## Background
A gliding school that builds its own training equipment wants to teach coordinated turns on the ground. Pupils should feel the bank as they fly it. The school needs a single-seat flight simulator with one powered roll axis. Pilot, controls, instruments and screen roll together.

## Goals
- Carry a 100 kg pilot through 45° of bank to each side at 90°/s.
- Offer stick, rudder pedals, harness and instruments. The stick returns to its centre at any bank.
- Let the pedals be set over at least 250 mm, in steps of 40 mm or less.
- Let the pilot climb in over the side, with his whole weight on the cockpit's edge and the drive off. The cockpit must not roll.
- Let both the pilot and an attendant stop the motion. Nothing may restart by itself. After a power cut, one attendant can level the cockpit.
- Let the drive be changed while the cockpit stays in its frame.

## Constraints
- Two machines a year.
- Floor space 2.8 × 1.7 m, including all motion. No floor anchors.
- Passes a 900 mm door with the cockpit level.
- At most 180 kg without the pilot.
- Single-phase 230 V, at most 1,200 W. Indoor use, electrical parts protected to IP20.
- Takes the school's curved monitor: 780 × 346 mm, 5.6 kg, VESA 100 mount.
- The flight computer stands outside and connects by network, USB and video.
- Withstands rough use: 400 Nm on the roll axis, 300 N fore and aft and 200 N sideways at the stick's grip, 500 N on one pedal, 1,000 N on the seat.

# The design

## What the roll axis has to hold

The seated pilot's centre of gravity lies 170 mm above the roll axis. At full bank he alone pulls with 100 × 9.81 × 0.17 × sin 45° = 118 Nm. With cockpit and monitor I estimate 130 Nm. The rolling mass is about 174 kg, its centre 110 mm above the axis. Its inertia is about 14 kg m², and the motor's rotor adds 3.6 kg m² at the axis. Another 45 Nm then reaches 90°/s in 0.6 s.

Boarding is harder on the brake: a pilot on the cockpit's edge, 275 mm off the axis, gives 270 Nm.

## Where to hang the cockpit

| Choice | Option | Result |
|---|---|---|
| Support | Bearing at each end, two pedestals | Chosen |
| | One rear pedestal, cockpit cantilevered | About 1.2 kNm on one stub; the floor frame must still run forward against tipping |
| | Two linear actuators below | At 235 mm from the axis they need 332 mm of stroke, so about 480 mm closed; only 348 mm is free under the cockpit |
| Drive | Right-angle reducer with hollow shaft | Chosen |
| | In-line reducer and motor | The motor closes the shaft's rear end to cables and sticks out past the pedestal |
| | Toothed belt | 280 Nm on a 200 mm pulley pulls 2.8 kN, and a reducer is still needed |

The axis is 583 mm above the floor. The monitor's corners sweep a radius of 757 mm, so a full turn is impossible, and buffers end the travel at 55°.

## Drive, brake and stops

The 2.4 Nm motor hangs upright in the rear pedestal under a 120:1 reducer. At 90°/s it turns at 1,800 of its 3,000 rpm. The axis is rated at 200 Nm against 175 Nm needed, with a 280 Nm peak. The reducer allows 300 Nm, and 600 Nm at peak. A 2.5 Nm spring brake gives 300 Nm at the axis, just above the 270 Nm of boarding. A jump asks for more, so a hand-set bolt must lock the level cockpit to a pedestal while the pilot climbs in or out, with a switch in the stop line, so that the drive stays off until the bolt is drawn and the reset button pressed.

The reducer rides on the rear stub. A torque arm 96 mm long holds it, so 200 Nm puts 2.1 kN on a bush rated at 2.5 kN steady. Boarding puts 2.8 kN on it for a moment, within its 7 kN peak. Both stubs run in self-aligning 50 mm pillow blocks, which forgive the errors of two welded pedestals.

Limit switches trip at 46°. Stopping from full speed takes ½ × 17.6 × 1.57² = 22 J out of the motion. Peak torque less gravity leaves 148 Nm at 46° and 129 Nm at 55°, so the cockpit needs about 9°, which is all the room before the buffers. They take what is left: peak torque and weight together put about 4.5 kN on a 10 kN buffer. A cockpit that arrives moving adds its energy, up to 22 J if a limit switch fails, so the buffer's force over its travel has to be worked out before release.

## Standing free on a narrow base

The frame is 650 mm wide, so the pilot can stand close to the cockpit to board. The brake can reach 350 Nm and then slows the cockpit at 20 rad/s². That puts 278 Nm on the frame, plus 381 N sideways at 583 mm, or 222 Nm: 500 Nm in all. On feet inside the frame, 470 mm apart, the weight would hold it down with (242 to 262) × 9.81 × 0.235 = 558 to 604 Nm. That margin would shrink to almost nothing when the brake catches a cockpit swinging back from a bank, because that also unloads the feet. The feet therefore stand 700 mm apart, on outriggers at the pedestals, within the monitor's width and clear of the boarding place. Each outrigger is a 9.53 mm plate under a corner of the frame; half the weight on one foot bends it with 37 Nm, or 62 MPa. In that swing the rolling mass, slowed at about 1.6 m/s² as it rises, takes 174 × 1.6 = 278 N off them, so (242 × 9.81 − 278) × 0.35 = 734 Nm still holds the machine down against about 500 Nm.

## Cockpit, stick and pedals

The cockpit is a welded frame of 20 × 3 tube between two 6.35 mm bulkheads. The open top leaves each upper side rail free over 982 mm. Alone, it would see 202 MPa under a pilot standing at its middle if both ends were clamped, and 403 MPa if they hinged. S355 covers the first case only. A 30 × 6.35 mm strap inside each side therefore ties it to the brace and the lower side rail, 557 mm behind its front joint, and the three tubes share his weight. He then loads the upper rail worst about 300 mm behind that joint: 204 Nm, less the 67 Nm that the strap takes off, leaves 230 MPa even if the ends hinge.

The stick turns in a gimbal. A 62 N spring presses a cup with a rim of 29.5 mm radius flat on a plate, so the stick needs 1.8 Nm to leave its centre. Its own weight at full bank gives about 0.5 Nm.

The rudder bar turns ±20° on a carriage. The carriage slides along one square guide and locks with a 10 mm index pin every 30 mm.

## Pieces and processes

At two machines a year only the seat gets a form of its own. Most other shapes come from saw, laser, router, lathe, mill and powder printing.

| Pieces | Material | Process and what it asks |
|---|---|---|
| Floor frame, pedestals | S235 tube 50 × 50 × 2 | Sawn, drilled, welded; sleeves stop bolts crushing the walls |
| Outriggers | S235, 9.53 mm | Laser-cut, tapped, welded |
| Top plates | 6061-T6, 12.7 mm | Laser-cut, drilled, tapped |
| Stub guards | DC01, 2.28 mm | Laser-cut, bent |
| Pedestal covers, circuit board's cover | Polycarbonate, 3 mm | Routed flat |
| Hoods, panel clips, grip | PA12 | Printed; each hood in three sections |
| Cockpit tubes, straps, bulkheads | S355 | Sawn and coped; laser-cut |
| Stub shafts | S355 | Turned, welded to laser-cut flanges |
| Side panels | 5052-H32, 1.52 mm | Laser-cut flat |
| Seat shell | Birch plywood, 15 mm | Laminated over a form, routed |
| Stick hub, yoke | 7075-T6, 6061-T6 | Turned; milled |
| Gimbal and rudder pins | Stainless 303 | Turned |
| Pedals, ribs, rudder bar | S235 | Laser-cut; sawn; welded |

Motor, reducer, bearings, encoder, buffers, harness, gauges and switchgear are bought; the monitor is the school's. The seated dummy in the parts list is a display figure and comes out before use.

## Power, stops and cables

The rear pedestal is the control cabinet. Two stop buttons and the belt buckle's switch feed a safety relay, which cuts the amplifier's supply and enable. Only a separate reset button closes it again. A standby battery opens the brake while a release button is held.

The monitor's corners swing out at up to 1.57 × 0.757 = 1.2 m/s, and nothing yet keeps a bystander away. A barrier of smooth, clear panels, too high to reach over, must surround the machine, with its gate switch in the stop line and the rear stop and reset buttons on its outside. Guarding is missed until its panels, its gate and a way to stand without anchors are worked out.

Five cables run through the 25 mm bore of the rear stub and twist with the roll, so no slip ring is needed.

## Assembly and service

Weld and coat the pedestals, then bolt them to the floor rails. Screw the stub guards on the top plates now, because the stubs will cover their screws. Build bearing, reducer and motor on the rear stub and lower that unit in. Lower the cockpit 7 mm forward of its place, push it back onto the stub and screw the flange. Seat, panels, hoods, controls and instruments follow, and the covers close last.

To change the drive, take off both hoods and the seat, whose back overhangs the drive, and draw the cables out of the stub. Prop the cockpit, loosen the front bearing's grub screws, unscrew the rear flange and push the cockpit 7 mm forward. The stub reaches 6.35 mm into the bulkhead, so it comes free. With the motor unplugged, and the bearing's bolts and the torque arm's pin out, the drive lifts out.

## Check against the brief

The model that follows still lacks the boarding lock and the barrier, and each of them holds up its release. The stresses below compare with yield at about 350 MPa for S355, or 200 in shear, 500 for 7075-T6 and 205 for stainless 303.

- **100 kg, ±45°, 90°/s:** met by calculation. Stopping room after the limit switch has no reserve, and each 10 ms of switching delay takes 0.9° more, so the buffers will be struck; their share is to be worked out, then tested.
- **Controls, harness, instruments:** met; stick, pedals, a four-point harness and five round gauges are fitted.
- **Stick centring:** met, 1.8 Nm against 0.5 Nm.
- **Pedals:** met, 330 mm in 30 mm steps.
- **Boarding:** missed. The brake alone holds a pilot who stands still, 300 against 270 Nm, but a jump could make it slip. The lock's place, its guide on the pedestal and its switch have to be worked out, and then tested. The side rail carries him, at 230 MPa.
- **Stops and restart:** met by the circuit.
- **Levelling after a power cut:** to be tested. At full bank it takes about 220 N at the top of the headrest, within reach of the release button, plus the reducer's friction and the drag of the motor, which the amplifier shorts. Both must be added to the sum first, since one attendant has to overcome them.
- **Drive change in place:** met, with the seat taken out.
- **Two a year:** met; only the seat needs a form.
- **Floor space:** met, 2.54 × 1.47 m, or 1.51 m wide at the buffers, which leaves 95 mm on each side for the barrier.
- **No anchors:** to be tested, with the amplifier's dynamic brake acting too, which the sum of 734 against 500 Nm leaves out. Its torque must be had from the maker first: about 137 Nm more at the axis uses up the margin, and beyond that the feet must stand wider.
- **Door:** met, 780 mm across the monitor.
- **Mass:** met by estimate, 142 to 162 kg; to be weighed. The barrier would not fit in the 18 kg left, so the school must say whether it counts.
- **230 V, 1,200 W:** met. The drive peaks at 280 × 1.57 = 440 W at the axis, or about 630 W at the motor if 200 of its 288 Nm come through the reducer. The 24 V supply gives 240 W at most, which leaves 330 W for losses in motor, amplifier and supply.
- **IP20:** met. The mains cabinet's widest gap is 8 mm, beside the reducer, where IP20 asks for less than 12.5 mm. In the cockpit the 24 V circuit board would lie open behind the instrument panel, so a cover lies 8 mm above it, with slots 10 mm wide for the plugs. Under each stub the hood alone would leave a 62 × 29 mm opening towards moving parts; a guard closes it to 3 mm, or 6 mm just above the guard's upper corners.
- **Monitor:** met for the mount, with VESA 100 holes. The model feeds it 24 V, 60 W; the school must say whether its monitor takes that.
- **Computer links:** met, with three panel sockets.
- **400 Nm on roll:** met for strength, though the brake slips first, at 300 to 350 Nm; 71 MPa on the key, about 100 MPa shear where the keyway leaves 2.5 mm of the stub's wall, 4.2 kN on a bush good for 7 kN.
- **300 N and 200 N on the stick:** met; the worst is 171 MPa, where a screw hole crosses the hub's 17.7 mm spigot.
- **500 N on a pedal:** met; a push 85 mm above the bar bends the rudder pin with about 51 Nm, or 127 MPa, and the index pin sees 6 MPa in shear.
- **1,000 N on the seat:** met; if one cross tube takes it all, it sees 105 MPa, and the lower side rails see 187 MPa at most.

design.py (build123d, millimetres) builds the pieces and their assembly, and ends with product, the parts list, where each made piece names the folder of its shop programs. Its other words: bodies: what moves as one, the first standing still; joins: how the copies of a body hold; joints: a tree, each at 0 in the pose drawn; after: joints that move first; holds_by: the pair that keeps a setting, or hand, or load; stops: copies that meet at the end of a range; couples: gears, screws, belts and cables; followers: pushed along until they touch; springs: their two ends; cables: drawn only; order: each copy with the way it comes from, and how far; show: about six seconds of the product at work; carries: the load of its use; yearly: how many are made in a year; spec: the ratings, loads, sizes and flows of such a product; drives: what moves each axis; tools: tool points with their payload; unit: two parts of one bought reducer or screw. Part 1 of 5:

FILE: design.py
"""Single-seat flight simulator: a tube-frame cockpit that rolls between two pedestals.

x is the pilot's right, y is forward, z is up. The tub has coordinates of its own, with the origin on the roll axis.
"""
import math

from build123d import *


def sin(angle):
    return math.sin(math.radians(angle))


def cos(angle):
    return math.cos(math.radians(angle))


def tan(angle):
    return math.tan(math.radians(angle))


LOW = (Align.CENTER, Align.CENTER, Align.MIN)
HIGH = (Align.CENTER, Align.CENTER, Align.MAX)
SIDES = (1, -1)

# Stock sheet and plate
GA16, GA14, GA13, GA11 = 1.52, 1.9, 2.28, 3.04
PLATE_5, PLATE_6, PLATE_10, PLATE_13 = 4.76, 6.35, 9.53, 12.7

# Standard parts
CLEAR = {3: 3.4, 4: 4.5, 5: 5.5, 6: 6.6, 8: 9, 10: 11, 16: 17.5}  # ISO 273, medium
CAP_HEAD = {3: (5.5, 2.5), 5: (8.5, 4), 6: (10, 5), 8: (13, 6), 16: (24, 14)}  # ISO 4762: head, key
BUTTON_HEAD = {3: (5.7, 1.65, 2), 4: (7.6, 2.2, 2.5), 5: (9.5, 2.75, 3)}  # ISO 7380: head, height, key
HEX_HEAD = {8: (13, 5.3), 10: (16, 6.4), 16: (24, 10)}  # ISO 4017: across flats, height
LOCK_NUT = {4: (7, 3.2, 5), 5: (8, 4.7, 6.4), 6: (10, 5.2, 7.2), 8: (13, 6.8, 9.2), 16: (24, 14.8, 19.6)}  # across flats, hexagon, height
SUNK_HEAD = 13.44  # ISO 10642 M6
STANDOFF_D = {3: 4.2, 5: 7.1}
RIVET_HOLE, RIVET_HEAD = 6, 1  # blind rivet nut M4 with a flat head, on which the covers lie
PANEL_HOLE = 22.3  # IEC 60947-5-1, for 22 mm buttons and sockets
RAIL_W, RAIL_BACK, RAIL_H = 35, 27, 7.5  # top-hat rail to EN 60715

# Floor frame
LENGTH, WIDTH = 2500, 650
TUBE, TUBE_R = 50, 4
TUBE_WALL = 2
FLOOR_Z = 25
BASE_Z = FLOOR_Z + TUBE
TUBE_X, TUBE_Z = (WIDTH - TUBE) / 2, FLOOR_Z + TUBE / 2
RAIL_L, END_FRAME_L = 1700, 350
SIDE_TUBE_L = (LENGTH - RAIL_L - TUBE) / 2
SPLICE_L, SPLICE_PITCH, SPLICE_ROWS = 98, 50, 27
FOOT_H, FOOT_X = 14, 350  # the feet stand outside the frame
OUTRIGGER, FOOT_EDGE = (130, 40), 25  # length and width, and from the foot to the outer end
FLOOR_LUG, FLOOR_LUG_Z = 40, FLOOR_Z + TUBE_R
SPLICE_SLEEVE_L = TUBE - 0.5  # crush sleeves lie in both walls of the tube, and the plates close on them
FLOOR_SHEET, FLOOR_SCREW_INSET, FLOOR_VENT = (WIDTH - 2 * TUBE - 2, END_FRAME_L - 2 * TUBE - 2), 18, (60, 2.4)
GROMMET_HOLE = 14

# Pedestal; in its own coordinates +y points to the tub
PED_L, TOP_Z, LEAN, COVER_T = 340, 513, 21.5, 3
PED_Y = (LENGTH - PED_L) / 2
DECK_Z, DECK_W = TOP_Z + PLATE_13, 305
POST_FOOT_X = WIDTH / 2 - COVER_T - RIVET_HEAD
POST_HEAD_X = POST_FOOT_X - (TOP_Z - BASE_Z) * tan(LEAN)
POST_Y = PED_L / 2 - COVER_T - RIVET_HEAD - TUBE / 2
POST_L = (TOP_Z - BASE_Z) / cos(LEAN)
TOP_CROSS_L = 2 * (POST_HEAD_X - TUBE / cos(LEAN) + TUBE / 2 * tan(LEAN))
SIDE_SCREW_S = (20, 240, 456)  # up the slope
END_SCREW_Z = (104, 486)
GEAR_SCREW_Z = (104, 400)
SIDE_COVER_S, COVER_GAP, COVER_HOLE = 469, 0.5, 5
DECK_BOLT_X, SLEEVE, SLEEVE_HOLE = 60, (8.4, 12), 12.3  # crush sleeves for M8
HOOD_HALF, HOOD_R, HOOD_WALL, HOOD_SEAM, HOOD_LIP = 152, 100, 3, 0.8, 8
HOOD_SECTION = (PED_L - 2 * HOOD_SEAM) / 3
HOOD_SCREW_X, HOOD_SCREW_Y, HOOD_SCREW_SEAT = 124, 134, 20
GUARD_Y, GUARD_W, GUARD_FOOT, GUARD_H = PED_L / 2 - HOOD_WALL - 0.4, 74, 22, 42  # closes the inner hood's slot under the stub
GUARD_SCREWS = ((-25, -14), (25, -14))

# Roll axis; stations along the rear stub are distances from the middle of the machine
BANK, ROLL_RANGE, ROLL_LIMIT, ROLL_STOP = 32, 45, 46, 55
BLOCK_H, BLOCK_BOLTS, BLOCK_FOOT, BLOCK_RING, BLOCK_SHORT = 57.2, 159, 21, 51.6, 19  # pillow block UCP210
AXIS_Z = DECK_Z + BLOCK_H
BLOCK_Y, GRUB_SPOT, GRUB_TURNS = 985, 25, (30, 150)
BLOCK_NUT_HOLE = 18.5  # for a press-in nut M16
SHAFT_D, SHAFT_FIT, COLLAR_D, REAR_BORE, FRONT_BORE, DRIVE_D = 50, 0.02, 56, 25, 42, 40
PILOT_HOLE = SHAFT_D + 0.3
FLANGE_D, FLANGE_PCD = 180, 155
GEAR_Y, GEAR_SIZE, GEAR_W, SLEEVE_L, SLEEVE_D, GEAR_PILOT, GEAR_BOLTS = 1086, 140, 110, 116, 60, 80, 82
GEAR_DROP, GEAR_RATIO = 200, 120  # from the axis down to the motor's flange
GEAR_WINDOW, TUB_SHIFT = (GEAR_SIZE + 12, GEAR_W + 16), 7  # with the tub pushed forward off its pilot, the drive lifts out
MOTOR_SIZE, MOTOR_L, MOTOR_PILOT, MOTOR_PCD, MOTOR_SHAFT = 80, 180, 70, 90, 19
CAM_Y, CAM_R, CAM_BORE = GEAR_Y + SLEEVE_L / 2, 85, DRIVE_D + 0.15
CAM_T = 12  # faced, since it fills the room between the reducer and the circlip
CIRCLIP_Y = CAM_Y + CAM_T + 0.1
REAR_END_Y = 1163
KEY_W, KEY_H, KEY_L, KEY_SEAT, KEY_ROOM = 12, 8, 110, 5, 3.3  # DIN 6885 for a 40 mm shaft
KEY_Y = CIRCLIP_Y - 1.5 - KEY_L / 2
ARM_REACH, ARM_EYE, ARM_TAPER, ARM_BUSH_D, ARM_BUSH_L = 96, 23, 32, 32, 40
ARM_Y = GEAR_Y - GEAR_W / 2
ANCHOR_W, ANCHOR_L, ANCHOR_H, ANCHOR_FOOT, ANCHOR_POST = 32, 80, 75, 35, 28
ANCHOR_Y = ARM_Y + (ARM_BUSH_L - PLATE_10) / 2
ANCHOR_BOLTS = (43, 67)
BUFFER_X, BUFFER_Y, BUFFER_D, BUFFER_TOP, BUFFER_H = 94, 935, 40, 32, 40
STOP_HORN, STOP_HUB, STRIKE_PAD = (108, 34), 80, 34
STOP_ARM_Y, STOP_DROP = BUFFER_Y - PLATE_13 / 2, BLOCK_H - BUFFER_H
LIMIT_X, LIMIT_Y, LIMIT_H, LIMIT_L = 60, 1173, 33, 45
LIMIT_FOOT, LIMIT_W, LIMIT_SCREWS = 34, 30, ((-8, 24), (8, 24))
LOOP_HOLE_Y, LOOP_HOLE = 1181, (48, 30)
LAY, LOOP_Y, LIMIT_LEAD_X = 5.5, (-LOOP_HOLE_Y - 9, -LOOP_HOLE_Y + 2), 17  # four cables and the earth wire lie in the rear stub, and twist along its bore
RING_Y, RING_D, RING_W, READER_SCREWS, READER_H = 1025, 81, 10, 52, 16
FRONT_END_Y = RING_Y + RING_W + 5
READER_Y, READER_CABLE = RING_Y + RING_W / 2, (70, 1060)

# Tub
PIPE_D, COPE_R = 20, 10.1
PIPE_WALL = 3
REAR_Y, FRONT_Y = -870, 800  # inner faces of the bulkheads
TUB_X, UPPER_Z, LOWER_Z = 275, 100, -183
KINK_Y, KINK_MITRE, TUB_POST_Y = 150, 7, 135
NOSE_X, NOSE_LOW_Z = 110, -135
NOSE_ANGLE = math.degrees(math.atan2(TUB_X - NOSE_X, FRONT_Y - KINK_Y))
NOSE_RUN = (FRONT_Y - KINK_Y) / cos(NOSE_ANGLE)
NOSE_RISE = math.degrees(math.atan2(NOSE_LOW_Z - LOWER_Z, NOSE_RUN))
RIM, BELLY_Z, BELLY_CHAMFER = 13, -235, 45
BRACE_Y, BRACE_ANGLE, BRACE_TRIM = 112, 17, 11
STRAP_Y, STRAP_W, STRAP_LAP = -445, 30, 6  # between the clips; its ends pass the middle of the longerons
BRACE_L = (UPPER_Z - LOWER_Z) / sin(BRACE_ANGLE)
COPE_TRIM = 2.5  # the horns of a coped end are sawn off
DASH_TUBE_Y = 112
FLOOR_TUBE_Y = (-225, -45)
SLUNG_Y, SLUNG_DROP, SLUNG_L = (-644, -510), 16, 572
PLUG_HEAD, PLUG_PRESS = 2, 0.06
TUB_EARTH_Z, TIE_Y = -55, (-580, -300, -100, 70)
PANEL_GAP = 12  # from the middle of a tube to the edge of a panel
CLIP_D, CLIP_L, CLIP_TAB, CLIP_REACH, CLIP_T, CLIP_PITCH, CLIP_SCREW = 27, 38, 72, 27, 3.5, 44, 20
UPPER_CLIP_Y, LOWER_CLIP_Y, BRACE_CLIP_S = (-173, -769), (-171, -386), (480, 810)
NOSE_UPPER_CLIP_S, NOSE_LOWER_CLIP_S = (160, 540), (545,)

# Seat; the sizes are those of its outer face
SEAT_W, SEAT_TOP_W, SEAT_T, SEAT_R = 420, 198, 15, 120
PAN_CORNER = 25  # under the knees
SEAT_Y, SEAT_TOP_Z, SEAT_FOLD_Z, RECLINE, BACK_L, PAN_RISE, PAN_L = -940, 595, 360, 29, 558, 11.5, 435
HIP_Y, HIP_Z = SEAT_Y + BACK_L * sin(RECLINE), SEAT_FOLD_Z - BACK_L * cos(RECLINE)
BELT_SLOT, BELT_SLOT_X, BELT_SLOT_S = (92, 34), 81, 74
BOX_W, BOX_TO, BOX_R = 300, 430, 3  # along the pan
PAN_SCREW_X, PAN_SCREW_S = 70, (130, 380)
STAY_X, STAY_S, STAY_TAB, STAY_SCREWS = 150, 400, (44, 110), 80
BAR, BAR_WALL, BAR_R = 30, 4, 6
LAP_X, LAP_Y, LAP_Z = 215, sum(SLUNG_Y) / 2, -160  # anchors of the lap belt
SHOULDER_BOLT, STAY_BUSH, STAY_BUSH_HOLE = 45, (10.5, 16), 16.27  # anchors of the shoulder straps: a bush welded into a 41/64 inch hole in each stay
COCKPIT_STOP_AT, STOP_TAB = (235, -265), 72  # beside the pilot's right forearm

# Monitor
SCREEN_W, SCREEN_H, SCREEN_T, SCREEN_R, SCREEN_Y, SCREEN_Z = 780, 346, 44, 1500, 308, 476
UPRIGHT_Y, UPRIGHT_TOP = 378, 545
UPRIGHT_X = TUB_X - (UPRIGHT_Y - KINK_Y) * tan(NOSE_ANGLE)
VESA, CARRIER_H = 100, 126  # VESA 100, M4
VESA_Y = UPRIGHT_Y - PIPE_D / 2 - GA11

# Instrument panel; places are measured from the middle of the large gauge
DASH_TILT, DASH_RISE, DASH_STANDOFF = 8, 168, 13
DASH_OUTLINE = ((181, 55), (197, -207), (114, -211), (75, -224), (45, -262))
BIG_GAUGE, GAUGE, GAUGE_LIP, GAUGE_DEEP = 76, 60, 3, 25
GAUGES_AT = ((-100, 0), (100, 0), (5, -95), (105, -95))
KNOBS_AT = ((71, -37, 235), (47, -127, 0), (149, -125, 130))  # and the way the lugs lie
TRIM_AT, TOGGLE_AT = (-121, -190, 90), (154, -157)
RADIO_AT, RADIO = (-102, -99), (58, 84)
DASH_TAB_X, DASH_TAB, DASH_SCREWS = 174, (20, 58), 40
TRAY, TRAY_Y = (120, 100), 104
LEAD_CLAMP_AT, LEAD_CLAMP_H = (-10, 25), 9  # under the tray
BOARD, BOARD_T, BOARD_HOLES, BOARD_Y, BOARD_STANDOFF = (110, 70), 1.6, (102, 62), 165, 8
BOARD_SPACE, BOARD_SLOTS = 8, ((-1.5, -27, 84), (-29, 26, 32))  # under the board's cover; x, y and length of the slots for the plugs
BOARD_PLUGS = {"supply": (-36, 27), "monitor": (-22, 27), "USB": (53, 8), "dials": (-33, -28), "gauges": (-13, -28), "roll": (2, -28), "pitch": (16, -28), "rudder": (30, -28)}

# Stick
STICK_Y, STICK_Z, STICK_D, STICK_WALL, STICK_TAIL, STICK_TOP = -135, -125, 22, 2, 60, 390
STICK_PITCH, STICK_ROLL = 12, 10
GRIP_Z, GRIP_L, GRIP_D = 290, 122, 38
PIN_D, PIN_PLAY, PIN_HEAD_D, PIN_HEAD_L, PIN_GAP = 8, 0.05, 14, 12, 1.8
BUSH_FLANGE, BUSH_PLAY = 1, 0.15
SHIM = 1  # 0 to 2 mm of shim rings on each side of the yoke take up what bending and welding leave
HUB_D, HUB_FLATS, HUB_H = 32, 26, 24
YOKE, YOKE_POCKET = (68, 50, 20), (HUB_D + 6, HUB_FLATS + 2 * (BUSH_FLANGE + BUSH_PLAY))
YOKE_LOCK_X = 27
CHEEK_X = YOKE[0] / 2 + SHIM + BUSH_FLANGE + BUSH_PLAY
PITCH_PIN_L, ROLL_PIN_L = 22, 50
GATE_DROP = STICK_Z - LOWER_Z - PIPE_D / 2
GATE = tuple(2 * (STICK_D / 2 / cos(a) + GATE_DROP * tan(a)) for a in (STICK_ROLL, STICK_PITCH))
STICK_BASE_L, STICK_BASE_R = 200, 6.5
POT_REACH, POT_DEEP, POT_TAB = 20, 10, 7.8
BRIDGE_H, BRIDGE_SCREWS, BRIDGE_FOOT = PIN_GAP + PIN_HEAD_L + POT_REACH - POT_DEEP, 42, 3

# The stick's centring: a sprung cup stands flat on a plate, and has to tip over its rim before the stick moves
CENTRE_PLATE, CENTRE_HOLE, CENTRE_POSTS, CENTRE_POST_L = (84, 100), 40, (48, 84), 65
CENTRE_Z = PLATE_5 - GATE_DROP + CENTRE_POST_L + GA11
CUP_D, CUP_T, CUP_NECK, CUP_L, CUP_LIFT, CUP_PLAY = 60, 6, 27, 40, 10, 0.15
STICK_SPRING = (3, 34, CUP_L + CUP_LIFT - CUP_T)  # wire, outside, fitted length
SPRING_SEAT_Z, SPRING_SEAT_T = CENTRE_Z + CUP_L + CUP_LIFT, 3
STICK_FOOT = SPRING_SEAT_Z + SPRING_SEAT_T
SPIGOT_D, SPIGOT_L, SPIGOT_SCREWS = STICK_D - 2 * STICK_WALL - 0.3, 55, (12, 43)

# Rudder bar on a carriage that slides along one square guide
RUDDER_Y, GUIDE_Z, RUDDER_RANGE = 590, -110, 20
PEDAL_TRAVEL, PEDAL_STEP, INDEX_HOLE = 330, 30, 10.2  # 830 to 1160 from the hip joint, for pilots of 1.65 m and more
GUIDE_END, GUIDE_END_Y, GUIDE_SCREWS = (82, 40, 90), STICK_Y + 57, (64, 82)  # width at root and tip, and length; the rear one's root; from the root
GUIDE_OVERHANG, GUIDE_ACCESS = 18, 11
GUIDE_Y, GUIDE_TO = GUIDE_END_Y + GUIDE_SCREWS[0] - GUIDE_OVERHANG, FRONT_Y - GUIDE_SCREWS[0] + GUIDE_OVERHANG
SLIDER, SLIDER_WALL, SLIDER_R, SLIDER_ENDS, SLIDER_HOLE = 40, 2, 4, (-60, 100), 19  # from the pivot
GLIDE_L, GLIDE_COLLAR, GLIDE_PLAY = 25, 3, 0.2
PIP_D, PIP_H, PIP_INSET, PIP_HOLE = 6, 0.8, 20, 6.5  # the glide bushes' snap pips and their holes in the sleeve
TONGUE_W, TONGUE_L, TONGUE_SLIT = 10, 22, 1
CARRIAGE, RUDDER_Z = (-25, SLIDER_ENDS[1]), GUIDE_Z + (SLIDER + BAR) / 2
PLUNGER_D, PLUNGER_PIN, PLUNGER_TRAVEL, PLUNGER_THREAD, PLUNGER_HEX, PLUNGER_KNOB = 16, 10, 8, 26, (19, 8), (31, 29)
PLUNGER_GAP, WELD_NUT_H = 0.5, 13
RUDDER_PIN_D, RUDDER_BAR_L = 16, 240
BAR_Z = BAR + BUSH_FLANGE
PEDAL_X, PEDAL_TILT, PEDAL_OFFSET, PEDAL_TOP, RIB_PITCH = 90, 20, 24, 93, 42  # from the middle of the bar
HEEL_R, HEEL_DROP, HEEL_DEEP, LIP_DEEP = 52, 25, 45, 18
RUDDER_SPRING, RUDDER_SPRING_X, RUDDER_HORN = (2.5, 20, 102), 48, 40  # wire, outside, fitted length
POST_D, POST_DROP = 5, 14  # spring posts

# Rear pedestal; heights from the floor
GEAR_PLATE_Y = -(PED_Y - POST_Y + TUBE / 2 + RIVET_HEAD)
GEAR_PLATE_Z = (82, 456)
AMP_PLATE_Y = -1143
AMP_X, AMP_Z, AMP, AMP_SCREWS = 26, 262, (212, 246, 65), (170, 264)
AMP_FACE_HOLES, AMP_LID_SCREWS = ((-54, 94), (-54, -60)), ((99, 94), (99, -60))
AMP_BAND, LUG_SCREWS = 40, ((243, 86), (243, 104))
UPPER_RAIL, LOWER_RAIL = (-135, 326, 130, 50), (0, 180, 430, 400)  # x, z, length, and from screw to screw
TERMINAL_RAIL, TERMINAL_SLANT, TERMINAL_W = (-150, 205, 150, 125), 63, 8.2
BLUE_TERMINALS, TERMINALS = (0, 1, 2, 12, 13), 16
RESISTOR_AT, RESISTOR_SCREWS = (55, 315), 140  # it lies level, clear of ducts and mains cores
EARTH_AT, PLATE_EARTH_AT = ((219, 142), (175, 142), (197, 142)), (145, 285)
STOP_AT = (-74, 428)
SWITCH_T = 2
SWITCH_PLATE, SWITCH_PLATE_AT = (102, 88), (82, 419)  # rearward from the middle, and up the slope
ROCKER_AT, ROCKER, SWITCH_SCREWS = (14, -14), (30.4, 22.2), ((-20, 30), (26, 30))
SOCKET_Y, INLET_S, INLET, SOCKET_S = -88, 90, (27.5, 32), (150, 200, 250)
BUTTON_Y, RESET_S, RELEASE_S = -40, 385, 325


# ---------------------------------------------------------------- helpers

def on(origin, z=(0, 0, 1), x=None):
    """The place at origin whose z (and x) point the given ways."""
    return Location(Plane(origin, z_dir=z) if x is None else Plane(origin, x_dir=x, z_dir=z))


FLIP = Rot(180, 0, 0)


def mirrored(half):
    """An outline that is symmetric about x = 0, from its right half."""
    return [*half, *[(-x, y) for x, y in reversed(half)]]


def square_section(size, wall, radius):
    with BuildSketch(Plane.YZ) as section:
        RectangleRounded(size, size, radius)
        RectangleRounded(size - 2 * wall, size - 2 * wall, radius - wall, mode=Mode.SUBTRACT)
    return section.sketch


def pipe_section():
    with BuildSketch(Plane.YZ) as section:
        Circle(PIPE_D / 2)
        Circle(PIPE_D / 2 - PIPE_WALL, mode=Mode.SUBTRACT)
    return section.sketch


def sawn(section, first, last, start=0, end=0):
    """Stock along x from first to last, with mitred ends."""
    with BuildPart() as stock:
        extrude(section.moved(Pos(first - TUBE, 0, 0)), amount=last - first + 2 * TUBE, dir=(1, 0, 0))
        split(bisect_by=Plane((first, 0, 0), z_dir=(cos(start), -sin(start), 0)), keep=Keep.TOP)
        split(bisect_by=Plane((last, 0, 0), z_dir=(cos(end), -sin(end), 0)), keep=Keep.BOTTOM)
    return stock.part


def folded(plane, corners, thickness, radius, width):
    """A strip bent along the corners of its outer face, which turn left; it lies evenly about the plane."""
    points = [Vector(*p) for p in corners]
    lefts = [(b - a).normalized().rotate(Axis.Z, 90) for a, b in zip(points, points[1:])]
    inner = [p + (m + n) * (thickness / (1 + m.dot(n))) for p, m, n in zip(points, [lefts[0], *lefts], [*lefts, lefts[-1]])]
    with BuildPart() as strip:
        with BuildSketch(plane):
            with BuildLine():
                FilletPolyline(*points, radius=radius + thickness)
                FilletPolyline(*inner, radius=radius)
                Line(points[0], inner[0])
                Line(points[-1], inner[-1])
            make_face()
        extrude(amount=width / 2, both=True)
    return strip.part


def post_x(z):
    """The middle of a pedestal's post at that height."""
    return POST_FOOT_X - TUBE / 2 / cos(LEAN) - (z - BASE_Z) * tan(LEAN)


# ---------------------------------------------------------------- floor frame

def splice_holes(x):
    return [Location((x, 0, z), (90, 0, 0)) for z in (-SPLICE_ROWS / 2, SPLICE_ROWS / 2)]


def make_floor_rail():
    with BuildPart() as rail:
        add(sawn(square_section(TUBE, TUBE_WALL, TUBE_R), -RAIL_L / 2, RAIL_L / 2))
        for end in SIDES:
            with Locations(*splice_holes(end * (RAIL_L - SPLICE_PITCH) / 2)):
                Cylinder(SLEEVE_HOLE / 2, 2 * TUBE, mode=Mode.SUBTRACT)
    return rail.part


def make_side_tube():
    with BuildPart() as tube:
        add(sawn(square_section(TUBE, TUBE_WALL, TUBE_R), 0, SIDE_TUBE_L, start=45))
        with Locations(*splice_holes(SIDE_TUBE_L - SPLICE_PITCH / 2)):
            Cylinder(SLEEVE_HOLE / 2, 2 * TUBE, mode=Mode.SUBTRACT)
        with Locations(on(((PED_L - TUBE) / 2, 0, 0), (0, 1, 0))):
            Cylinder(GROMMET_HOLE / 2, TUBE, align=LOW, mode=Mode.SUBTRACT)  # cable way
    return tube.part


def make_end_tube():
    return sawn(square_section(TUBE, TUBE_WALL, TUBE_R), -TUBE_X, TUBE_X, start=45, end=-45)


def make_cross_tube():
    return sawn(square_section(TUBE, TUBE_WALL, TUBE_R), TUBE - WIDTH / 2, WIDTH / 2 - TUBE)


def make_splice_plate():
    with BuildPart() as plate:
        with BuildSketch():
            RectangleRounded(SPLICE_L, TUBE, 3)
            with GridLocations(SPLICE_PITCH, SPLICE_ROWS, 2, 2):
                Circle(CLEAR[8] / 2, mode=Mode.SUBTRACT)
        extrude(amount=PLATE_5)
    return plate.part


def make_floor_lug():
    with BuildPart() as lug:
        with BuildSketch() as outline:
            Rectangle(FLOOR_LUG, FLOOR_LUG, align=Align.MIN)
            chamfer(outline.vertices().sort_by_distance((0, 0, 0))[-1], 14)
            chamfer(outline.vertices().sort_by_distance((0, 0, 0))[0], 8)  # clears the corner's weld
            with Locations((FLOOR_SCREW_INSET, FLOOR_SCREW_INSET)):
                Circle(4 / 2, mode=Mode.SUBTRACT)
        extrude(amount=PLATE_5)
    return lug.part


def make_outrigger():
    """It is welded under a corner of the frame; its origin is the foot, and x points outward."""
    with BuildPart() as plate:
        with BuildSketch():
            with Locations((FOOT_EDGE - OUTRIGGER[0] / 2, 0)):
                RectangleRounded(*OUTRIGGER, 8)
            Circle(10 / 2, mode=Mode.SUBTRACT)
        extrude(amount=PLATE_10)
    return plate.part


def make_pedestal_floor():
    """It shuts the control cabinet from below; cooling air comes in by slots that no finger or tool passes."""
    with BuildPart() as floor:
        with BuildSketch():
            RectangleRounded(*FLOOR_SHEET, 5)
            with GridLocations(WIDTH - 2 * (TUBE + FLOOR_SCREW_INSET), END_FRAME_L - 2 * (TUBE + FLOOR_SCREW_INSET), 2, 2):
                Circle(COVER_HOLE / 2, mode=Mode.SUBTRACT)
            with GridLocations(FLOOR_VENT[0] + 15, 12, 4, 12):
                SlotOverall(*FLOOR_VENT, mode=Mode.SUBTRACT)
        extrude(amount=GA16)
    return floor.part


# ---------------------------------------------------------------- pedestals

def leaning_post(heights):
    with BuildPart() as post:
        add(sawn(square_section(TUBE, TUBE_WALL, TUBE_R), 0, POST_L, start=-LEAN, end=-LEAN))
        with Locations(*[on((s - TUBE / 2 * tan(LEAN), 0, 0), (0, 1, 0)) for s in SIDE_SCREW_S]):
            Cylinder(RIVET_HOLE / 2, TUBE, align=LOW, mode=Mode.SUBTRACT)
        with Locations(*[((z - BASE_Z) / cos(LEAN), 0, 0) for z in heights]):
            Cylinder(RIVET_HOLE / 2, 2 * TUBE, mode=Mode.SUBTRACT)
    return post.part


def make_post():
    return leaning_post(END_SCREW_Z)


def make_plate_post():
    """The two posts that also carry the mounting plate."""
    return leaning_post(sorted({*END_SCREW_Z, *GEAR_SCREW_Z}))


def make_top_cross_tube():
    with BuildPart() as tube:
        add(sawn(square_section(TUBE, TUBE_WALL, TUBE_R), -TOP_CROSS_L / 2, TOP_CROSS_L / 2, start=LEAN, end=-LEAN))
        with Locations(*[Location((side * DECK_BOLT_X, 0, 0), (90, 0, 0)) for side in SIDES]):
            Cylinder(CLEAR[8] / 2, 2 * TUBE, mode=Mode.SUBTRACT)
            Cylinder(SLEEVE_HOLE / 2, TUBE, align=HIGH, mode=Mode.SUBTRACT)  # the sleeve drops in from above
    return tube.part


def make_top_side_tube():
    return sawn(square_section(TUBE, TUBE_WALL, TUBE_R), TUBE / 2 - POST_Y, POST_Y - TUBE / 2)


def deck_outline():
    with BuildSketch() as deck:
        RectangleRounded(DECK_W, PED_L, 2)
        with GridLocations(2 * DECK_BOLT_X, 2 * POST_Y, 2, 2):
            Circle(CLEAR[8] / 2, mode=Mode.SUBTRACT)
        with Locations(*[(x, GUARD_Y + y) for x, y in GUARD_SCREWS]):
            Circle(4 / 2, mode=Mode.SUBTRACT)
        with GridLocations(2 * HOOD_SCREW_X, 2 * HOOD_SCREW_Y, 2, 2):
            Circle(5 / 2, mode=Mode.SUBTRACT)
        with Locations(*[(side * BLOCK_BOLTS / 2, PED_Y - BLOCK_Y) for side in SIDES]):
            Circle(BLOCK_NUT_HOLE / 2, mode=Mode.SUBTRACT)
    return deck.sketch


def make_rear_top_plate():
    with BuildPart() as plate:
        with BuildSketch():
            add(deck_outline())
            with Locations((0, PED_Y - GEAR_Y)):
                RectangleRounded(*GEAR_WINDOW, 8, mode=Mode.SUBTRACT)  # the reducer hangs through
            with Locations((0, PED_Y - LOOP_HOLE_Y)):
                RectangleRounded(*LOOP_HOLE, 8, mode=Mode.SUBTRACT)
            with Locations(*[(side * BUFFER_X, PED_Y - BUFFER_Y) for side in SIDES], *[(ARM_REACH, PED_Y - ANCHOR_Y - y) for y in ANCHOR_BOLTS]):
                Circle(8 / 2, mode=Mode.SUBTRACT)
            with Locations(*[(side * LIMIT_X + x, PED_Y - LIMIT_Y - y) for side in SIDES for x, y in LIMIT_SCREWS]):
                Circle(4 / 2, mode=Mode.SUBTRACT)
        extrude(amount=PLATE_13)
    return plate.part


def make_front_top_plate():
    with BuildPart() as plate:
        with BuildSketch():
            add(deck_outline())
            with Locations(*[(side * READER_SCREWS / 2, PED_Y - READER_Y) for side in SIDES]):
                Circle(4 / 2, mode=Mode.SUBTRACT)
            with Locations((-READER_CABLE[0], PED_Y - READER_CABLE[1])):
                Circle(GROMMET_HOLE / 2, mode=Mode.SUBTRACT)
        extrude(amount=PLATE_13)
    return plate.part


END_SCREWS = [(side * post_x(z), z) for side in SIDES for z in END_SCREW_Z]
SIDE_SCREWS = [(side * POST_Y, s) for side in SIDES for s in SIDE_SCREW_S]


def end_cover_outline():
    with BuildSketch() as cover:
        Polygon(*mirrored([(WIDTH / 2, BASE_Z + COVER_GAP), (DECK_W / 2, TOP_Z - COVER_GAP)]), align=None)
        with Locations(*END_SCREWS):
            Circle(COVER_HOLE / 2, mode=Mode.SUBTRACT)
    return cover.sketch


def side_cover_outline():
    half = POST_Y + TUBE / 2 - COVER_GAP
    with BuildSketch() as cover:
        Polygon(*mirrored([(half, COVER_GAP), (half, SIDE_COVER_S)]), align=None)
        with Locations(*SIDE_SCREWS):
            Circle(COVER_HOLE / 2, mode=Mode.SUBTRACT)
    return cover.sketch


def make_end_cover():
    with BuildPart() as cover:
        extrude(end_cover_outline(), amount=COVER_T)
    return cover.part


def make_stop_cover():
    with BuildPart() as cover:
        with BuildSketch():
            add(end_cover_outline())
            with Locations(STOP_AT):
                Circle(PANEL_HOLE / 2, mode=Mode.SUBTRACT)
        extrude(amount=COVER_T)
    return cover.part


def make_side_cover():
    with BuildPart() as cover:
        extrude(side_cover_outline(), amount=COVER_T)
    return cover.part


def make_switch_cover():
    with BuildPart() as cover:
        with BuildSketch():
            add(side_cover_outline())
            with Locations(SWITCH_PLATE_AT):
                with Locations(ROCKER_AT):
                    RectangleRounded(ROCKER[0] + 8, ROCKER[1] + 8, 4, mode=Mode.SUBTRACT)
                with Locations(*SWITCH_SCREWS):
                    Circle(COVER_HOLE / 2, mode=Mode.SUBTRACT)
        extrude(amount=COVER_T)
    return cover.part


def make_socket_cover():
    with BuildPart() as cover:
        with BuildSketch():
            add(side_cover_outline())
            with Locations((SOCKET_Y, INLET_S)):
                RectangleRounded(*INLET, 2, mode=Mode.SUBTRACT)  # for an IEC 60320 C14 inlet
            with Locations(*[(SOCKET_Y, s) for s in SOCKET_S], (BUTTON_Y, RESET_S), (BUTTON_Y, RELEASE_S)):
                Circle(PANEL_HOLE / 2, mode=Mode.SUBTRACT)
            with Locations((50, 335)), GridLocations(62, 12, 2, 12):
                SlotOverall(54, 5, mode=Mode.SUBTRACT)  # warm air leaves here
        extrude(amount=COVER_T)
    return cover.part


def make_switch_plate():
    with BuildPart() as plate:
        with BuildSketch():
            RectangleRounded(*SWITCH_PLATE, 2)
            with Locations(ROCKER_AT):
                Rectangle(*ROCKER, mode=Mode.SUBTRACT)
            with Locations(*SWITCH_SCREWS):
                Circle(CLEAR[4] / 2, mode=Mode.SUBTRACT)
        extrude(amount=SWITCH_T)
    return plate.part


def hood_outline(inset):
    """The hood across: flanks that carry on the pedestal's lean, and a round crown."""
    half, radius = HOOD_HALF - inset / cos(LEAN), HOOD_R - inset
    centre = (HOOD_HALF * cos(LEAN) - HOOD_R) / sin(LEAN)
    x, z = radius * cos(LEAN), centre + radius * sin(LEAN)
    with BuildSketch(Plane.XZ) as outline:
        with BuildLine():
            Polyline((-x, z), (-half, 0), (half, 0), (x, z))
            ThreePointArc((x, z), (0, centre + radius), (-x, z))
        make_face()
    return outline.sketch


def hood_end():
    """An end section: its wall at y = 0, open toward -y, with two sunk screws."""
    screws = [(side * HOOD_SCREW_X, HOOD_SCREW_Y - PED_L / 2) for side in SIDES]
    with BuildPart() as room:
        extrude(hood_outline(HOOD_WALL).moved(Pos(0, -HOOD_WALL, 0)), amount=HOOD_SECTION, dir=(0, -1, 0))
        with Locations(*screws):
            Cylinder(8.5, HOOD_R, align=LOW, mode=Mode.SUBTRACT)
        with Locations(*[(x * (1 + 15 / HOOD_SCREW_X), y) for x, y in screws]):
            Box(30, 4, HOOD_R, align=LOW, mode=Mode.SUBTRACT)  # ribs tie the bosses to the flanks
    with BuildPart() as hood:
        extrude(hood_outline(0), amount=HOOD_SECTION, dir=(0, -1, 0))
        add(room.part, mode=Mode.SUBTRACT)
        with Locations(*screws):
            Cylinder(CLEAR[5] / 2, HOOD_R, align=LOW, mode=Mode.SUBTRACT)
        with Locations(*[(x, y, HOOD_SCREW_SEAT) for x, y in screws]):
            Cylinder(10.5 / 2, HOOD_R, align=LOW, mode=Mode.SUBTRACT)
    return hood.part


def make_outer_hood():
    return hood_end()


def make_inner_hood():
    with BuildPart() as hood:
        add(hood_end())
        with BuildSketch(Plane.XZ):
            SlotCenterPoint((0, 0), (0, BLOCK_H), COLLAR_D + 6)  # it goes down over the stub
        extrude(amount=HOOD_WALL, mode=Mode.SUBTRACT)
    return hood.part


def make_middle_hood():
    with BuildPart() as hood:
        extrude(hood_outline(0), amount=HOOD_SECTION / 2, both=True)
        extrude(hood_outline(HOOD_WALL + 0.4), amount=HOOD_SECTION / 2 + HOOD_LIP, both=True)  # lips under the end sections
        extrude(hood_outline(HOOD_WALL), amount=HOOD_SECTION / 2 - HOOD_LIP, both=True, mode=Mode.SUBTRACT)
        extrude(hood_outline(2 * HOOD_WALL), amount=HOOD_SECTION, both=True, mode=Mode.SUBTRACT)
    return hood.part


GUARD_FOLDS = [(-GUARD_FOOT, 0), (0, 0), (0, GUARD_H)]


def make_stub_guard():
    """It stands behind the inner hood's slot, and reaches round the stub from below."""
    with BuildPart() as guard:
        add(folded(Plane.YZ, GUARD_FOLDS, GA13, GA13, GUARD_W))
        with Locations(*[(x, y, 0) for x, y in GUARD_SCREWS]):
            Cylinder(CLEAR[4] / 2, 3 * GA13, mode=Mode.SUBTRACT)
        with Locations(on((0, 0, BLOCK_H), (0, 1, 0))):
            Cylinder((COLLAR_D + 6) / 2, 3 * GA13, mode=Mode.SUBTRACT)
    return guard.part


def rail_screws(rail):
    return [(side * rail[3] / 2, 0) for side in SIDES]


GEAR_SCREWS = [(side * post_x(z), z) for side in SIDES for z in GEAR_SCREW_Z]


def make_mounting_plate():
    with BuildPart() as plate:
        with BuildSketch():
            Polygon(*mirrored([(post_x(z) + 15, z) for z in GEAR_PLATE_Z]), align=None)
            with Locations(*GEAR_SCREWS):
                Circle(COVER_HOLE / 2, mode=Mode.SUBTRACT)
            for rail in (UPPER_RAIL, LOWER_RAIL):
                with Locations(rail[:2]), Locations(*rail_screws(rail)):
                    Circle(4 / 2, mode=Mode.SUBTRACT)
            with Locations(RESISTOR_AT), GridLocations(RESISTOR_SCREWS, 0, 2, 1):
                Circle(4 / 2, mode=Mode.SUBTRACT)
            with Locations(PLATE_EARTH_AT):
                Circle(4 / 2, mode=Mode.SUBTRACT)
        extrude(amount=PLATE_5)
    return plate.part


BAND_Z, BAND_X = BASE_Z + AMP_BAND, TUBE_X - AMP_BAND * tan(LEAN)
AMP_PLATE_SCREWS = [(side * x, z) for side in SIDES for x, z in LUG_SCREWS]


def make_amplifier_plate():
    """It is screwed on once the switchgear behind it is wired, and slides out to the left."""
    left, right, top = TERMINAL_RAIL[0] - 50, AMP_X + AMP[0] / 2, AMP_Z + AMP_SCREWS[1] / 2 + 10
    with BuildPart() as plate:
        with BuildSketch():
            Polygon((-TUBE_X, BASE_Z), (TUBE_X, BASE_Z), (BAND_X, BAND_Z), (right, BAND_Z), (right, top),
                    (AMP_X - AMP[0] / 2, top), (AMP_X - AMP[0] / 2, 290), (left + 75, 290), (left, 145), (left, BAND_Z), (-BAND_X, BAND_Z), align=None)
            with Locations((AMP_X, AMP_Z)), GridLocations(*AMP_SCREWS, 2, 2):
                Circle(4 / 2, mode=Mode.SUBTRACT)
            with Locations(Location(TERMINAL_RAIL[:2], TERMINAL_SLANT)), Locations(*rail_screws(TERMINAL_RAIL)):
                Circle(4 / 2, mode=Mode.SUBTRACT)
            with Locations(*AMP_PLATE_SCREWS):
                Circle(CLEAR[6] / 2, mode=Mode.SUBTRACT)
            with Locations((AMP_X, AMP_Z)):
                RectangleRounded(AMP[0] - 60, AMP[1] - 40, 15, mode=Mode.SUBTRACT)  # air reaches the amplifier's back
        extrude(amount=PLATE_5)
    return plate.part


def plate_lug(inner_corners, earth_screws=()):
    """It is welded on the top and the inner face of a side tube, and carries one end of the amplifier plate."""
    wall = WIDTH / 2 - TUBE
    with BuildPart() as lug:
        with BuildSketch():
            Polygon((wall - 15, TUBE_Z), (wall, TUBE_Z), (wall, BASE_Z), (TUBE_X, BASE_Z), (BAND_X, BAND_Z), *inner_corners, align=None)
            with Locations(*LUG_SCREWS):
                Circle(5 / 2, mode=Mode.SUBTRACT)
            for spot in earth_screws:
                with Locations(spot):
                    Circle(4 / 2, mode=Mode.SUBTRACT)
        extrude(amount=PLATE_5)
    return lug.part


def make_plate_lug():
    x = LUG_SCREWS[0][0] - 12
    return plate_lug([(x, BAND_Z), (x, BASE_Z)])


def make_earth_bracket():
    (outer, z), (inner, _) = EARTH_AT[:2]
    return plate_lug([(outer + 12, z + 10), (inner - 10, z + 10), (inner - 10, z - 10)], EARTH_AT)


# ---------------------------------------------------------------- roll joint, all of it

def stub_profile(bore, steps):
    """A hollow shaft along z from (diameter, end) steps, with lead-ins at each end and shoulder."""
    points, z = [(bore / 2 + 1, 0), (steps[0][0] / 2 - 1, 0), (steps[0][0] / 2, 1)], 0
    for (d, z), (after, _) in zip(steps, steps[1:]):
        points += [(d / 2, z), (after / 2 - 0.5, z), (after / 2, z + 0.5)] if after > d else [(d / 2, z - 0.5), (d / 2 - 0.5, z), (after / 2, z)]
    d, z = steps[-1]
    with BuildSketch(Plane.XZ) as profile:
        Polygon(*points, (d / 2, z - 1), (d / 2 - 1, z), (bore / 2 + 1, z), (bore / 2, z - 1), (bore / 2, 1), align=None)
    return profile.sketch


FLANGE_SEAT = PLATE_6 + PLATE_13
REAR_STEPS = [(SHAFT_D - SHAFT_FIT, FLANGE_SEAT), (COLLAR_D, BLOCK_Y - BLOCK_RING + BLOCK_SHORT + REAR_Y),  # the bearing seat is 50 h7
              (SHAFT_D - SHAFT_FIT, GEAR_Y - SLEEVE_L / 2 + REAR_Y), (DRIVE_D - SHAFT_FIT, REAR_END_Y + REAR_Y)]
FRONT_STEPS = [(SHAFT_D - SHAFT_FIT, FLANGE_SEAT), (COLLAR_D, BLOCK_Y - BLOCK_RING + BLOCK_SHORT - 10 - FRONT_Y), (SHAFT_D - SHAFT_FIT, FRONT_END_Y - FRONT_Y)]
DRIVE_GROOVE = (37.5, 1.85)  # for a circlip DIN 471 40


def make_rear_stub():
    with BuildPart() as stub:
        revolve(stub_profile(REAR_BORE, REAR_STEPS), Axis.Z)
        with BuildSketch(Plane.XY.offset(CIRCLIP_Y + REAR_Y)):
            Circle(DRIVE_D)
            Circle(DRIVE_GROOVE[0] / 2, mode=Mode.SUBTRACT)
        extrude(amount=DRIVE_GROOVE[1], mode=Mode.SUBTRACT)
        with BuildSketch(Plane((0, DRIVE_D / 2 - KEY_SEAT, KEY_Y + REAR_Y), x_dir=(0, 0, 1), z_dir=(0, 1, 0))):
            SlotOverall(KEY_L, KEY_W)
        extrude(amount=KEY_H, mode=Mode.SUBTRACT)
    return stub.part


def make_front_stub():
    with BuildPart() as stub:
        revolve(stub_profile(FRONT_BORE, FRONT_STEPS), Axis.Z)
    return stub.part


def make_stub_flange():
    with BuildPart() as flange:
        with BuildSketch():
            Circle(FLANGE_D / 2)
            Circle(PILOT_HOLE / 2, mode=Mode.SUBTRACT)
            with PolarLocations(FLANGE_PCD / 2, 6, start_angle=30):
                Circle(8 / 2, mode=Mode.SUBTRACT)
            with PolarLocations(56, 6):
                Circle(32 / 2, mode=Mode.SUBTRACT)
        extrude(amount=PLATE_13)
    return flange.part


def make_torque_arm():
    with BuildPart() as arm:
        with BuildSketch() as outline:
            half, tip = GEAR_BOLTS / 2 + 13, ARM_REACH + ARM_EYE / sin(ARM_TAPER)
            shoulder = tip - half / tan(ARM_TAPER)
            Polygon((-half, -half), (shoulder, -half), (tip, 0), (shoulder, half), (-half, half), align=None)
            fillet(outline.vertices().sort_by(Axis.X)[:-1], 12)
            fillet(outline.vertices().sort_by(Axis.X)[-1], ARM_EYE)
            Circle((GEAR_PILOT + 0.4) / 2, mode=Mode.SUBTRACT)
            with GridLocations(GEAR_BOLTS, GEAR_BOLTS, 2, 2):
                Circle(CLEAR[8] / 2, mode=Mode.SUBTRACT)
            with Locations((ARM_REACH, 0)):
                Circle(ARM_BUSH_D / 2, mode=Mode.SUBTRACT)
        extrude(amount=PLATE_10)
    return arm.part


def make_torque_anchor():
    """Its post stands at y = 0, and its foot runs toward -y."""
    with BuildPart() as anchor:
        with BuildSketch(Plane.YZ) as side:
            Polygon((0, 0), (0, ANCHOR_H), (-ANCHOR_POST, ANCHOR_H), (-ANCHOR_POST, ANCHOR_FOOT), (-ANCHOR_L, ANCHOR_FOOT), (-ANCHOR_L, 0), align=None)
            fillet(side.vertices().sort_by_distance((-ANCHOR_POST, ANCHOR_FOOT, 0))[0], 8)
        extrude(amount=ANCHOR_W / 2, both=True)
        with Locations(*[(0, -y, 0) for y in ANCHOR_BOLTS]):
            Cylinder(CLEAR[8] / 2, ANCHOR_FOOT, align=LOW, mode=Mode.SUBTRACT)
        with Locations(on((0, 0, BLOCK_H), (0, -1, 0))):
            Cylinder(16 / 2, ANCHOR_POST, align=LOW, mode=Mode.SUBTRACT)
    return anchor.part


def make_stop_arm():
    """It is welded on the rear stub's collar; the pad under each horn comes to lie flat on its buffer."""
    with BuildPart() as arm:
        with BuildSketch():
            Circle(STOP_HUB / 2)
            with Locations(*[Rot(0, 0, side * ROLL_STOP) * Pos(side * STOP_HORN[0] / 2, STOP_HORN[1] / 2 + PLATE_6 - STOP_DROP) for side in SIDES]):
                RectangleRounded(*STOP_HORN, 3)
            Circle((COLLAR_D + 0.3) / 2, mode=Mode.SUBTRACT)
        extrude(amount=PLATE_13)
    return arm.part


def make_strike_pad():
    with BuildPart() as pad:
        with BuildSketch():
            RectangleRounded(STRIKE_PAD, STRIKE_PAD, 6)
        extrude(amount=PLATE_6)
    return pad.part


def make_limit_cam():
    """Each flank covers its limit switch just beyond the working range."""
    with BuildPart() as cam:
        with BuildSketch() as outline:
            Circle(CAM_R)
            for side in SIDES:
                with Locations(Rot(0, 0, side * ROLL_LIMIT) * Pos(0, LIMIT_H - BLOCK_H)):
                    Rectangle(3 * CAM_R, CAM_R, align=(Align.CENTER, Align.MAX), mode=Mode.SUBTRACT)
            fillet(outline.vertices().filter_by(lambda v: v.Y > 0), 3)
            Circle(DRIVE_D / 2 + 14)
            Circle(CAM_BORE / 2, mode=Mode.SUBTRACT)
            Rectangle(KEY_W, DRIVE_D / 2 + KEY_ROOM, align=(Align.CENTER, Align.MIN), mode=Mode.SUBTRACT)
            with Locations((0, 55)):
                SlotOverall(62, 36, mode=Mode.SUBTRACT)
        extrude(amount=CAM_T)
    return cam.part


LIMIT_FOLDS = [(-LIMIT_FOOT, 0), (0, 0), (0, LIMIT_H + 15)]


def make_limit_bracket():
    with BuildPart() as bracket:
        add(folded(Plane.YZ, LIMIT_FOLDS, GA13, GA13, LIMIT_W))
        with Locations(*[(x, -y, 0) for x, y in LIMIT_SCREWS]):
            Cylinder(CLEAR[4] / 2, 3 * GA13, mode=Mode.SUBTRACT)
        with BuildSketch(Plane.XZ):
            with Locations((0, LIMIT_H)):
                SlotOverall(18.5, 12.5, rotation=90)  # sets the angle at which the switch trips
        extrude(amount=GA13, mode=Mode.SUBTRACT)
    return bracket.part


# ---------------------------------------------------------------- tub

def bulkhead(half_outline):
    with BuildPart() as plate:
        with BuildSketch() as outline:
            Polygon(*mirrored(half_outline), align=None)
            fillet(outline.vertices(), 4)
            Circle(PILOT_HOLE / 2, mode=Mode.SUBTRACT)
            with PolarLocations(FLANGE_PCD / 2, 6, start_angle=30):
                Circle(CLEAR[8] / 2, mode=Mode.SUBTRACT)
        extrude(amount=PLATE_6)
    return plate.part


def make_rear_bulkhead():
    half = TUB_X + RIM
    with BuildPart() as plate:
        add(bulkhead([(half - BELLY_CHAMFER, BELLY_Z), (half, BELLY_Z + BELLY_CHAMFER), (half, UPPER_Z + RIM)]))
        with Locations((0, TUB_EARTH_Z, 0)):
            Cylinder(4 / 2, PLATE_6, align=LOW, mode=Mode.SUBTRACT)  # earth screw
    return plate.part


def make_front_bulkhead():
    return bulkhead([(NOSE_X + RIM, NOSE_LOW_Z - RIM), (NOSE_X + RIM, UPPER_Z + RIM)])


def nose_way(side, z, front_z):
    return Vector(side * (NOSE_X - TUB_X), FRONT_Y - KINK_Y, front_z - z)


def nose_cuts(z, front_z):
    """Length and mitres of a nose tube."""
    way = nose_way(1, z, front_z)
    kink = way.get_angle(Vector(0, 1, 0))
    return 0, way.length, kink - KINK_MITRE, kink


def make_longeron():
    return sawn(pipe_section(), 0, KINK_Y - REAR_Y, end=-KINK_MITRE)


def make_upper_nose_tube():
    return sawn(pipe_section(), *nose_cuts(UPPER_Z, UPPER_Z))


def make_lower_nose_tube():
    return sawn(pipe_section(), *nose_cuts(LOWER_Z, NOSE_LOW_Z))


def coped(span, ends):
    """A tube along x between the middles of two others that run along z; coped at one end or both."""
    with BuildPart() as tube:
        add(sawn(pipe_section(), COPE_TRIM, span - COPE_TRIM * (ends - 1)))
        with Locations(*[(k * span, 0, 0) for k in range(ends)]):
            Cylinder(COPE_R, 2 * PIPE_D, mode=Mode.SUBTRACT)
    return tube.part


def make_tub_post():
    return coped(UPPER_Z - LOWER_Z, 2)


def make_tub_cross_tube():
    return coped(2 * TUB_X, 2)


def make_monitor_upright():
    return coped(UPRIGHT_TOP - UPPER_Z, 1)


def make_brace():
    with BuildPart() as tube:
        add(sawn(pipe_section(), BRACE_TRIM, BRACE_L - BRACE_TRIM))
        with Locations(*[on((x, 0, 0), (cos(BRACE_ANGLE), 0, sin(BRACE_ANGLE))) for x in (0, BRACE_L)]):
            Cylinder(COPE_R, 10 * PIPE_D, mode=Mode.SUBTRACT)
    return tube.part


def make_side_strap():
    """It lies on the inner side of both longerons and the brace, which then share a load on the cockpit's edge."""
    with BuildPart() as strap:
        with BuildSketch():
            RectangleRounded(STRAP_W, UPPER_Z - LOWER_Z + 2 * STRAP_LAP, 3)
        extrude(amount=PLATE_6)
    return strap.part


def make_slung_tube():
    with BuildPart() as tube:
        add(sawn(pipe_section(), -SLUNG_L / 2, SLUNG_L / 2))
        with Locations(*[on((side * TUB_X, 0, SLUNG_DROP), (0, 1, 0)) for side in SIDES]):
            Cylinder(COPE_R, 2 * PIPE_D, mode=Mode.SUBTRACT)  # saddles for the lower longerons
    return tube.part


# Clips in the plane of a side (y, z) or of the nose (along it, z): x along the tube, y toward the panel
BRACE_LINE = Location((BRACE_Y, UPPER_Z), 180 + BRACE_ANGLE)
BRACE_CLIPS = [BRACE_LINE * Pos(s, 0) for s in BRACE_CLIP_S]
UPPER_CLIPS = [Location((y, UPPER_Z), 180) for y in UPPER_CLIP_Y]
LOWER_CLIPS = [Location((y, LOWER_Z)) for y in LOWER_CLIP_Y]
NOSE_CLIPS = [*[Location((s, UPPER_Z), 180) for s in NOSE_UPPER_CLIP_S], *[Location((0, LOWER_Z), NOSE_RISE) * Pos(s, 0) for s in NOSE_LOWER_CLIP_S]]


def clip_screws(clips, tab=1):
    return [clip * Pos(end * CLIP_PITCH / 2, tab * CLIP_SCREW) for clip in clips for end in SIDES]


def brace_y(z, side):
    """Where the edge of the panel before (1) or behind (-1) the brace has that height."""
    return BRACE_Y - (UPPER_Z - z) / tan(BRACE_ANGLE) + side * PANEL_GAP / sin(BRACE_ANGLE)


def white_panel(corners, screws):
    with BuildPart() as panel:
        with BuildSketch() as outline:
            Polygon(*corners, align=None)
            fillet(outline.vertices(), 1.5)
            with Locations(*screws):
                Circle(COVER_HOLE / 2, mode=Mode.SUBTRACT)
        extrude(amount=GA16)
    return panel.part


def make_upper_panel():
    rear, top, foot = REAR_Y + 2, UPPER_Z - PANEL_GAP, LOWER_Z + PANEL_GAP
    corners = [(rear, top), (rear, foot), (brace_y(foot, -1), foot), (brace_y(top, -1), top)]
    return white_panel(corners, clip_screws(UPPER_CLIPS) + clip_screws(BRACE_CLIPS, -1))

def make_lower_panel():
    front, top, foot = TUB_POST_Y - PANEL_GAP, UPPER_Z - PANEL_GAP, LOWER_Z + PANEL_GAP
    corners = [(brace_y(foot, 1), foot), (front, foot), (front, top), (brace_y(top, 1), top)]
    return white_panel(corners, clip_screws(LOWER_CLIPS) + clip_screws(BRACE_CLIPS))


def make_nose_panel():
    front, top, foot = NOSE_RUN - 3, UPPER_Z - PANEL_GAP, LOWER_Z + PANEL_GAP
    return white_panel([(0, foot), (front, foot + front * tan(NOSE_RISE)), (front, top), (0, top)], clip_screws(NOSE_CLIPS))


def clip_half(tabs):
    """Two of these close round a tube and pinch the panel between their tabs."""
    with BuildPart() as clip:
        Cylinder(CLIP_D / 2, CLIP_L, rotation=(0, 90, 0))
        with BuildSketch(Plane.XY.offset(GA16 / 2)):
            with Locations(*[(0, tab * CLIP_SCREW) for tab in tabs]):
                SlotOverall(CLIP_TAB, 2 * (CLIP_REACH - CLIP_SCREW))
            with Locations(*[(0, tab * CLIP_SCREW / 2) for tab in tabs]):
                Rectangle(CLIP_L, CLIP_SCREW)
        extrude(amount=CLIP_T)
        split(bisect_by=Plane.XY.offset(GA16 / 2))
        Cylinder(PIPE_D / 2, CLIP_TAB, rotation=(0, 90, 0), mode=Mode.SUBTRACT)
        with Locations(*[screw for tab in tabs for screw in clip_screws([Location()], tab)]):
            Cylinder(CLEAR[4] / 2, CLIP_D, mode=Mode.SUBTRACT)
    return clip.part


def make_clip_half():
    return clip_half((1,))


def make_double_clip_half():
    return clip_half(SIDES)


# The seat's outer faces; z points to the pilot, y up the back or forward along the pan
HEADREST = on((0, SEAT_Y, SEAT_FOLD_Z), (0, 1, 0), (-1, 0, 0))
BACK = on((0, SEAT_Y, SEAT_FOLD_Z), (0, cos(RECLINE), sin(RECLINE)), (-1, 0, 0))
PAN = on((0, HIP_Y, HIP_Z), (0, -sin(PAN_RISE), cos(PAN_RISE)), (1, 0, 0))
PAN_SCREWS = [Pos(side * PAN_SCREW_X, s) for side in SIDES for s in PAN_SCREW_S]
STAYS = [BACK * Pos(side * STAY_X, -STAY_S) for side in SIDES]
SEAT_SCREWS = [*[PAN * screw for screw in PAN_SCREWS], *[stay * Pos(0, end * STAY_SCREWS / 2) for stay in STAYS for end in SIDES]]
SEAT_FOLDS = [(SEAT_Y, SEAT_TOP_Z), (SEAT_Y, SEAT_FOLD_Z), (HIP_Y, HIP_Z), (HIP_Y + PAN_L * cos(PAN_RISE), HIP_Z + PAN_L * sin(PAN_RISE))]
HEADREST_TAPER = (SEAT_W / 2, 0), (SEAT_TOP_W / 2, SEAT_TOP_Z - SEAT_FOLD_Z)


def make_seat_shell():
    with BuildPart() as seat:
        add(folded(Plane.YZ, SEAT_FOLDS, SEAT_T, SEAT_R, SEAT_W))
        with BuildSketch(Plane(HEADREST)):
            Polygon(*HEADREST_TAPER, (SEAT_W / 2, SEAT_TOP_Z - SEAT_FOLD_Z), align=None)
            mirror(about=Plane.YZ)
        extrude(amount=2 * SEAT_T, mode=Mode.SUBTRACT)
        with BuildSketch(Plane(BACK)):
            with Locations(*[(side * BELT_SLOT_X, -BELT_SLOT_S) for side in SIDES]):
                SlotOverall(*BELT_SLOT)
        extrude(amount=SEAT_T, mode=Mode.SUBTRACT)
        with BuildSketch(Plane(PAN * Pos(0, PAN_L))):
            Rectangle(SEAT_W, 2 * PAN_CORNER)
            RectangleRounded(SEAT_W, 4 * PAN_CORNER, PAN_CORNER, align=(Align.CENTER, Align.MAX), mode=Mode.SUBTRACT)
        extrude(amount=SEAT_T, mode=Mode.SUBTRACT)
        with Locations(*[screw * Pos(0, 0, SEAT_T) for screw in SEAT_SCREWS]):
            CounterSinkHole(CLEAR[6] / 2, SUNK_HEAD / 2, 2 * SEAT_T, 90)
    return seat.part


BOX_SEATS = [tuple((PAN.inverse() * Pos(0, y, z)).position)[1:] for y, z in (*[(y, LOWER_Z - SLUNG_DROP) for y in SLUNG_Y], (FLOOR_TUBE_Y[0], LOWER_Z))]
BOX_PLANE, BOX_FOLDS = Plane.XZ.offset(-PAN_L / 2), mirrored([(BOX_W / 2, BOX_SEATS[-1][1] - PIPE_D), (BOX_W / 2, 0)])


def make_seat_box():
    """A channel under the pan, in the pan's coordinates, whose flanges straddle three cross tubes."""
    with BuildPart() as box:
        add(folded(BOX_PLANE, BOX_FOLDS, GA11, BOX_R, 2 * PAN_L))
        with BuildSketch(Plane.YZ):
            (y0, z0), (y1, z1), (y2, z2) = BOX_SEATS
            Polygon((y0 - 18, 0), (y0 - 18, z0 + 2), (y0, z0 + 2), (y1, z1 + 2), (y2, z2 + 2), (BOX_TO, z2 + 2), (BOX_TO, 0), align=None)
            with Locations(*BOX_SEATS):
                Circle(COPE_R, mode=Mode.SUBTRACT)
        extrude(amount=BOX_W, both=True, mode=Mode.INTERSECT)
        with BuildSketch():
            with Locations(*PAN_SCREWS):
                Circle(CLEAR[6] / 2)
            with Locations((0, sum(PAN_SCREW_S) / 2)):
                RectangleRounded(BOX_W - 90, PAN_SCREW_S[1] - PAN_SCREW_S[0] - 80, 30)
        extrude(amount=-GA11, mode=Mode.SUBTRACT)
    return box.part


STAY_END = (STAYS[0] * Pos(0, 0, -PLATE_5)).position
STAY_L = STAY_END.Y - REAR_Y


def make_seat_stay():
    with BuildPart() as stay:
        add(sawn(square_section(BAR, BAR_WALL, BAR_R), 0, STAY_L, end=-RECLINE))
        with Locations((SHOULDER_BOLT, 0, 0)):
            Cylinder(STAY_BUSH_HOLE / 2, 2 * BAR, mode=Mode.SUBTRACT)
    return stay.part


def tab(size, thickness, pitch, hole):
    with BuildPart() as plate:
        with BuildSketch():
            RectangleRounded(*size, 5)
            with GridLocations(0, pitch, 1, 2):
                Circle(hole / 2, mode=Mode.SUBTRACT)
        extrude(amount=thickness)
    return plate.part


def make_stay_tab():
    return tab(STAY_TAB, PLATE_5, STAY_SCREWS, CLEAR[6])


def make_dash_tab():
    return tab(DASH_TAB, PLATE_6, DASH_SCREWS, CLEAR[5])
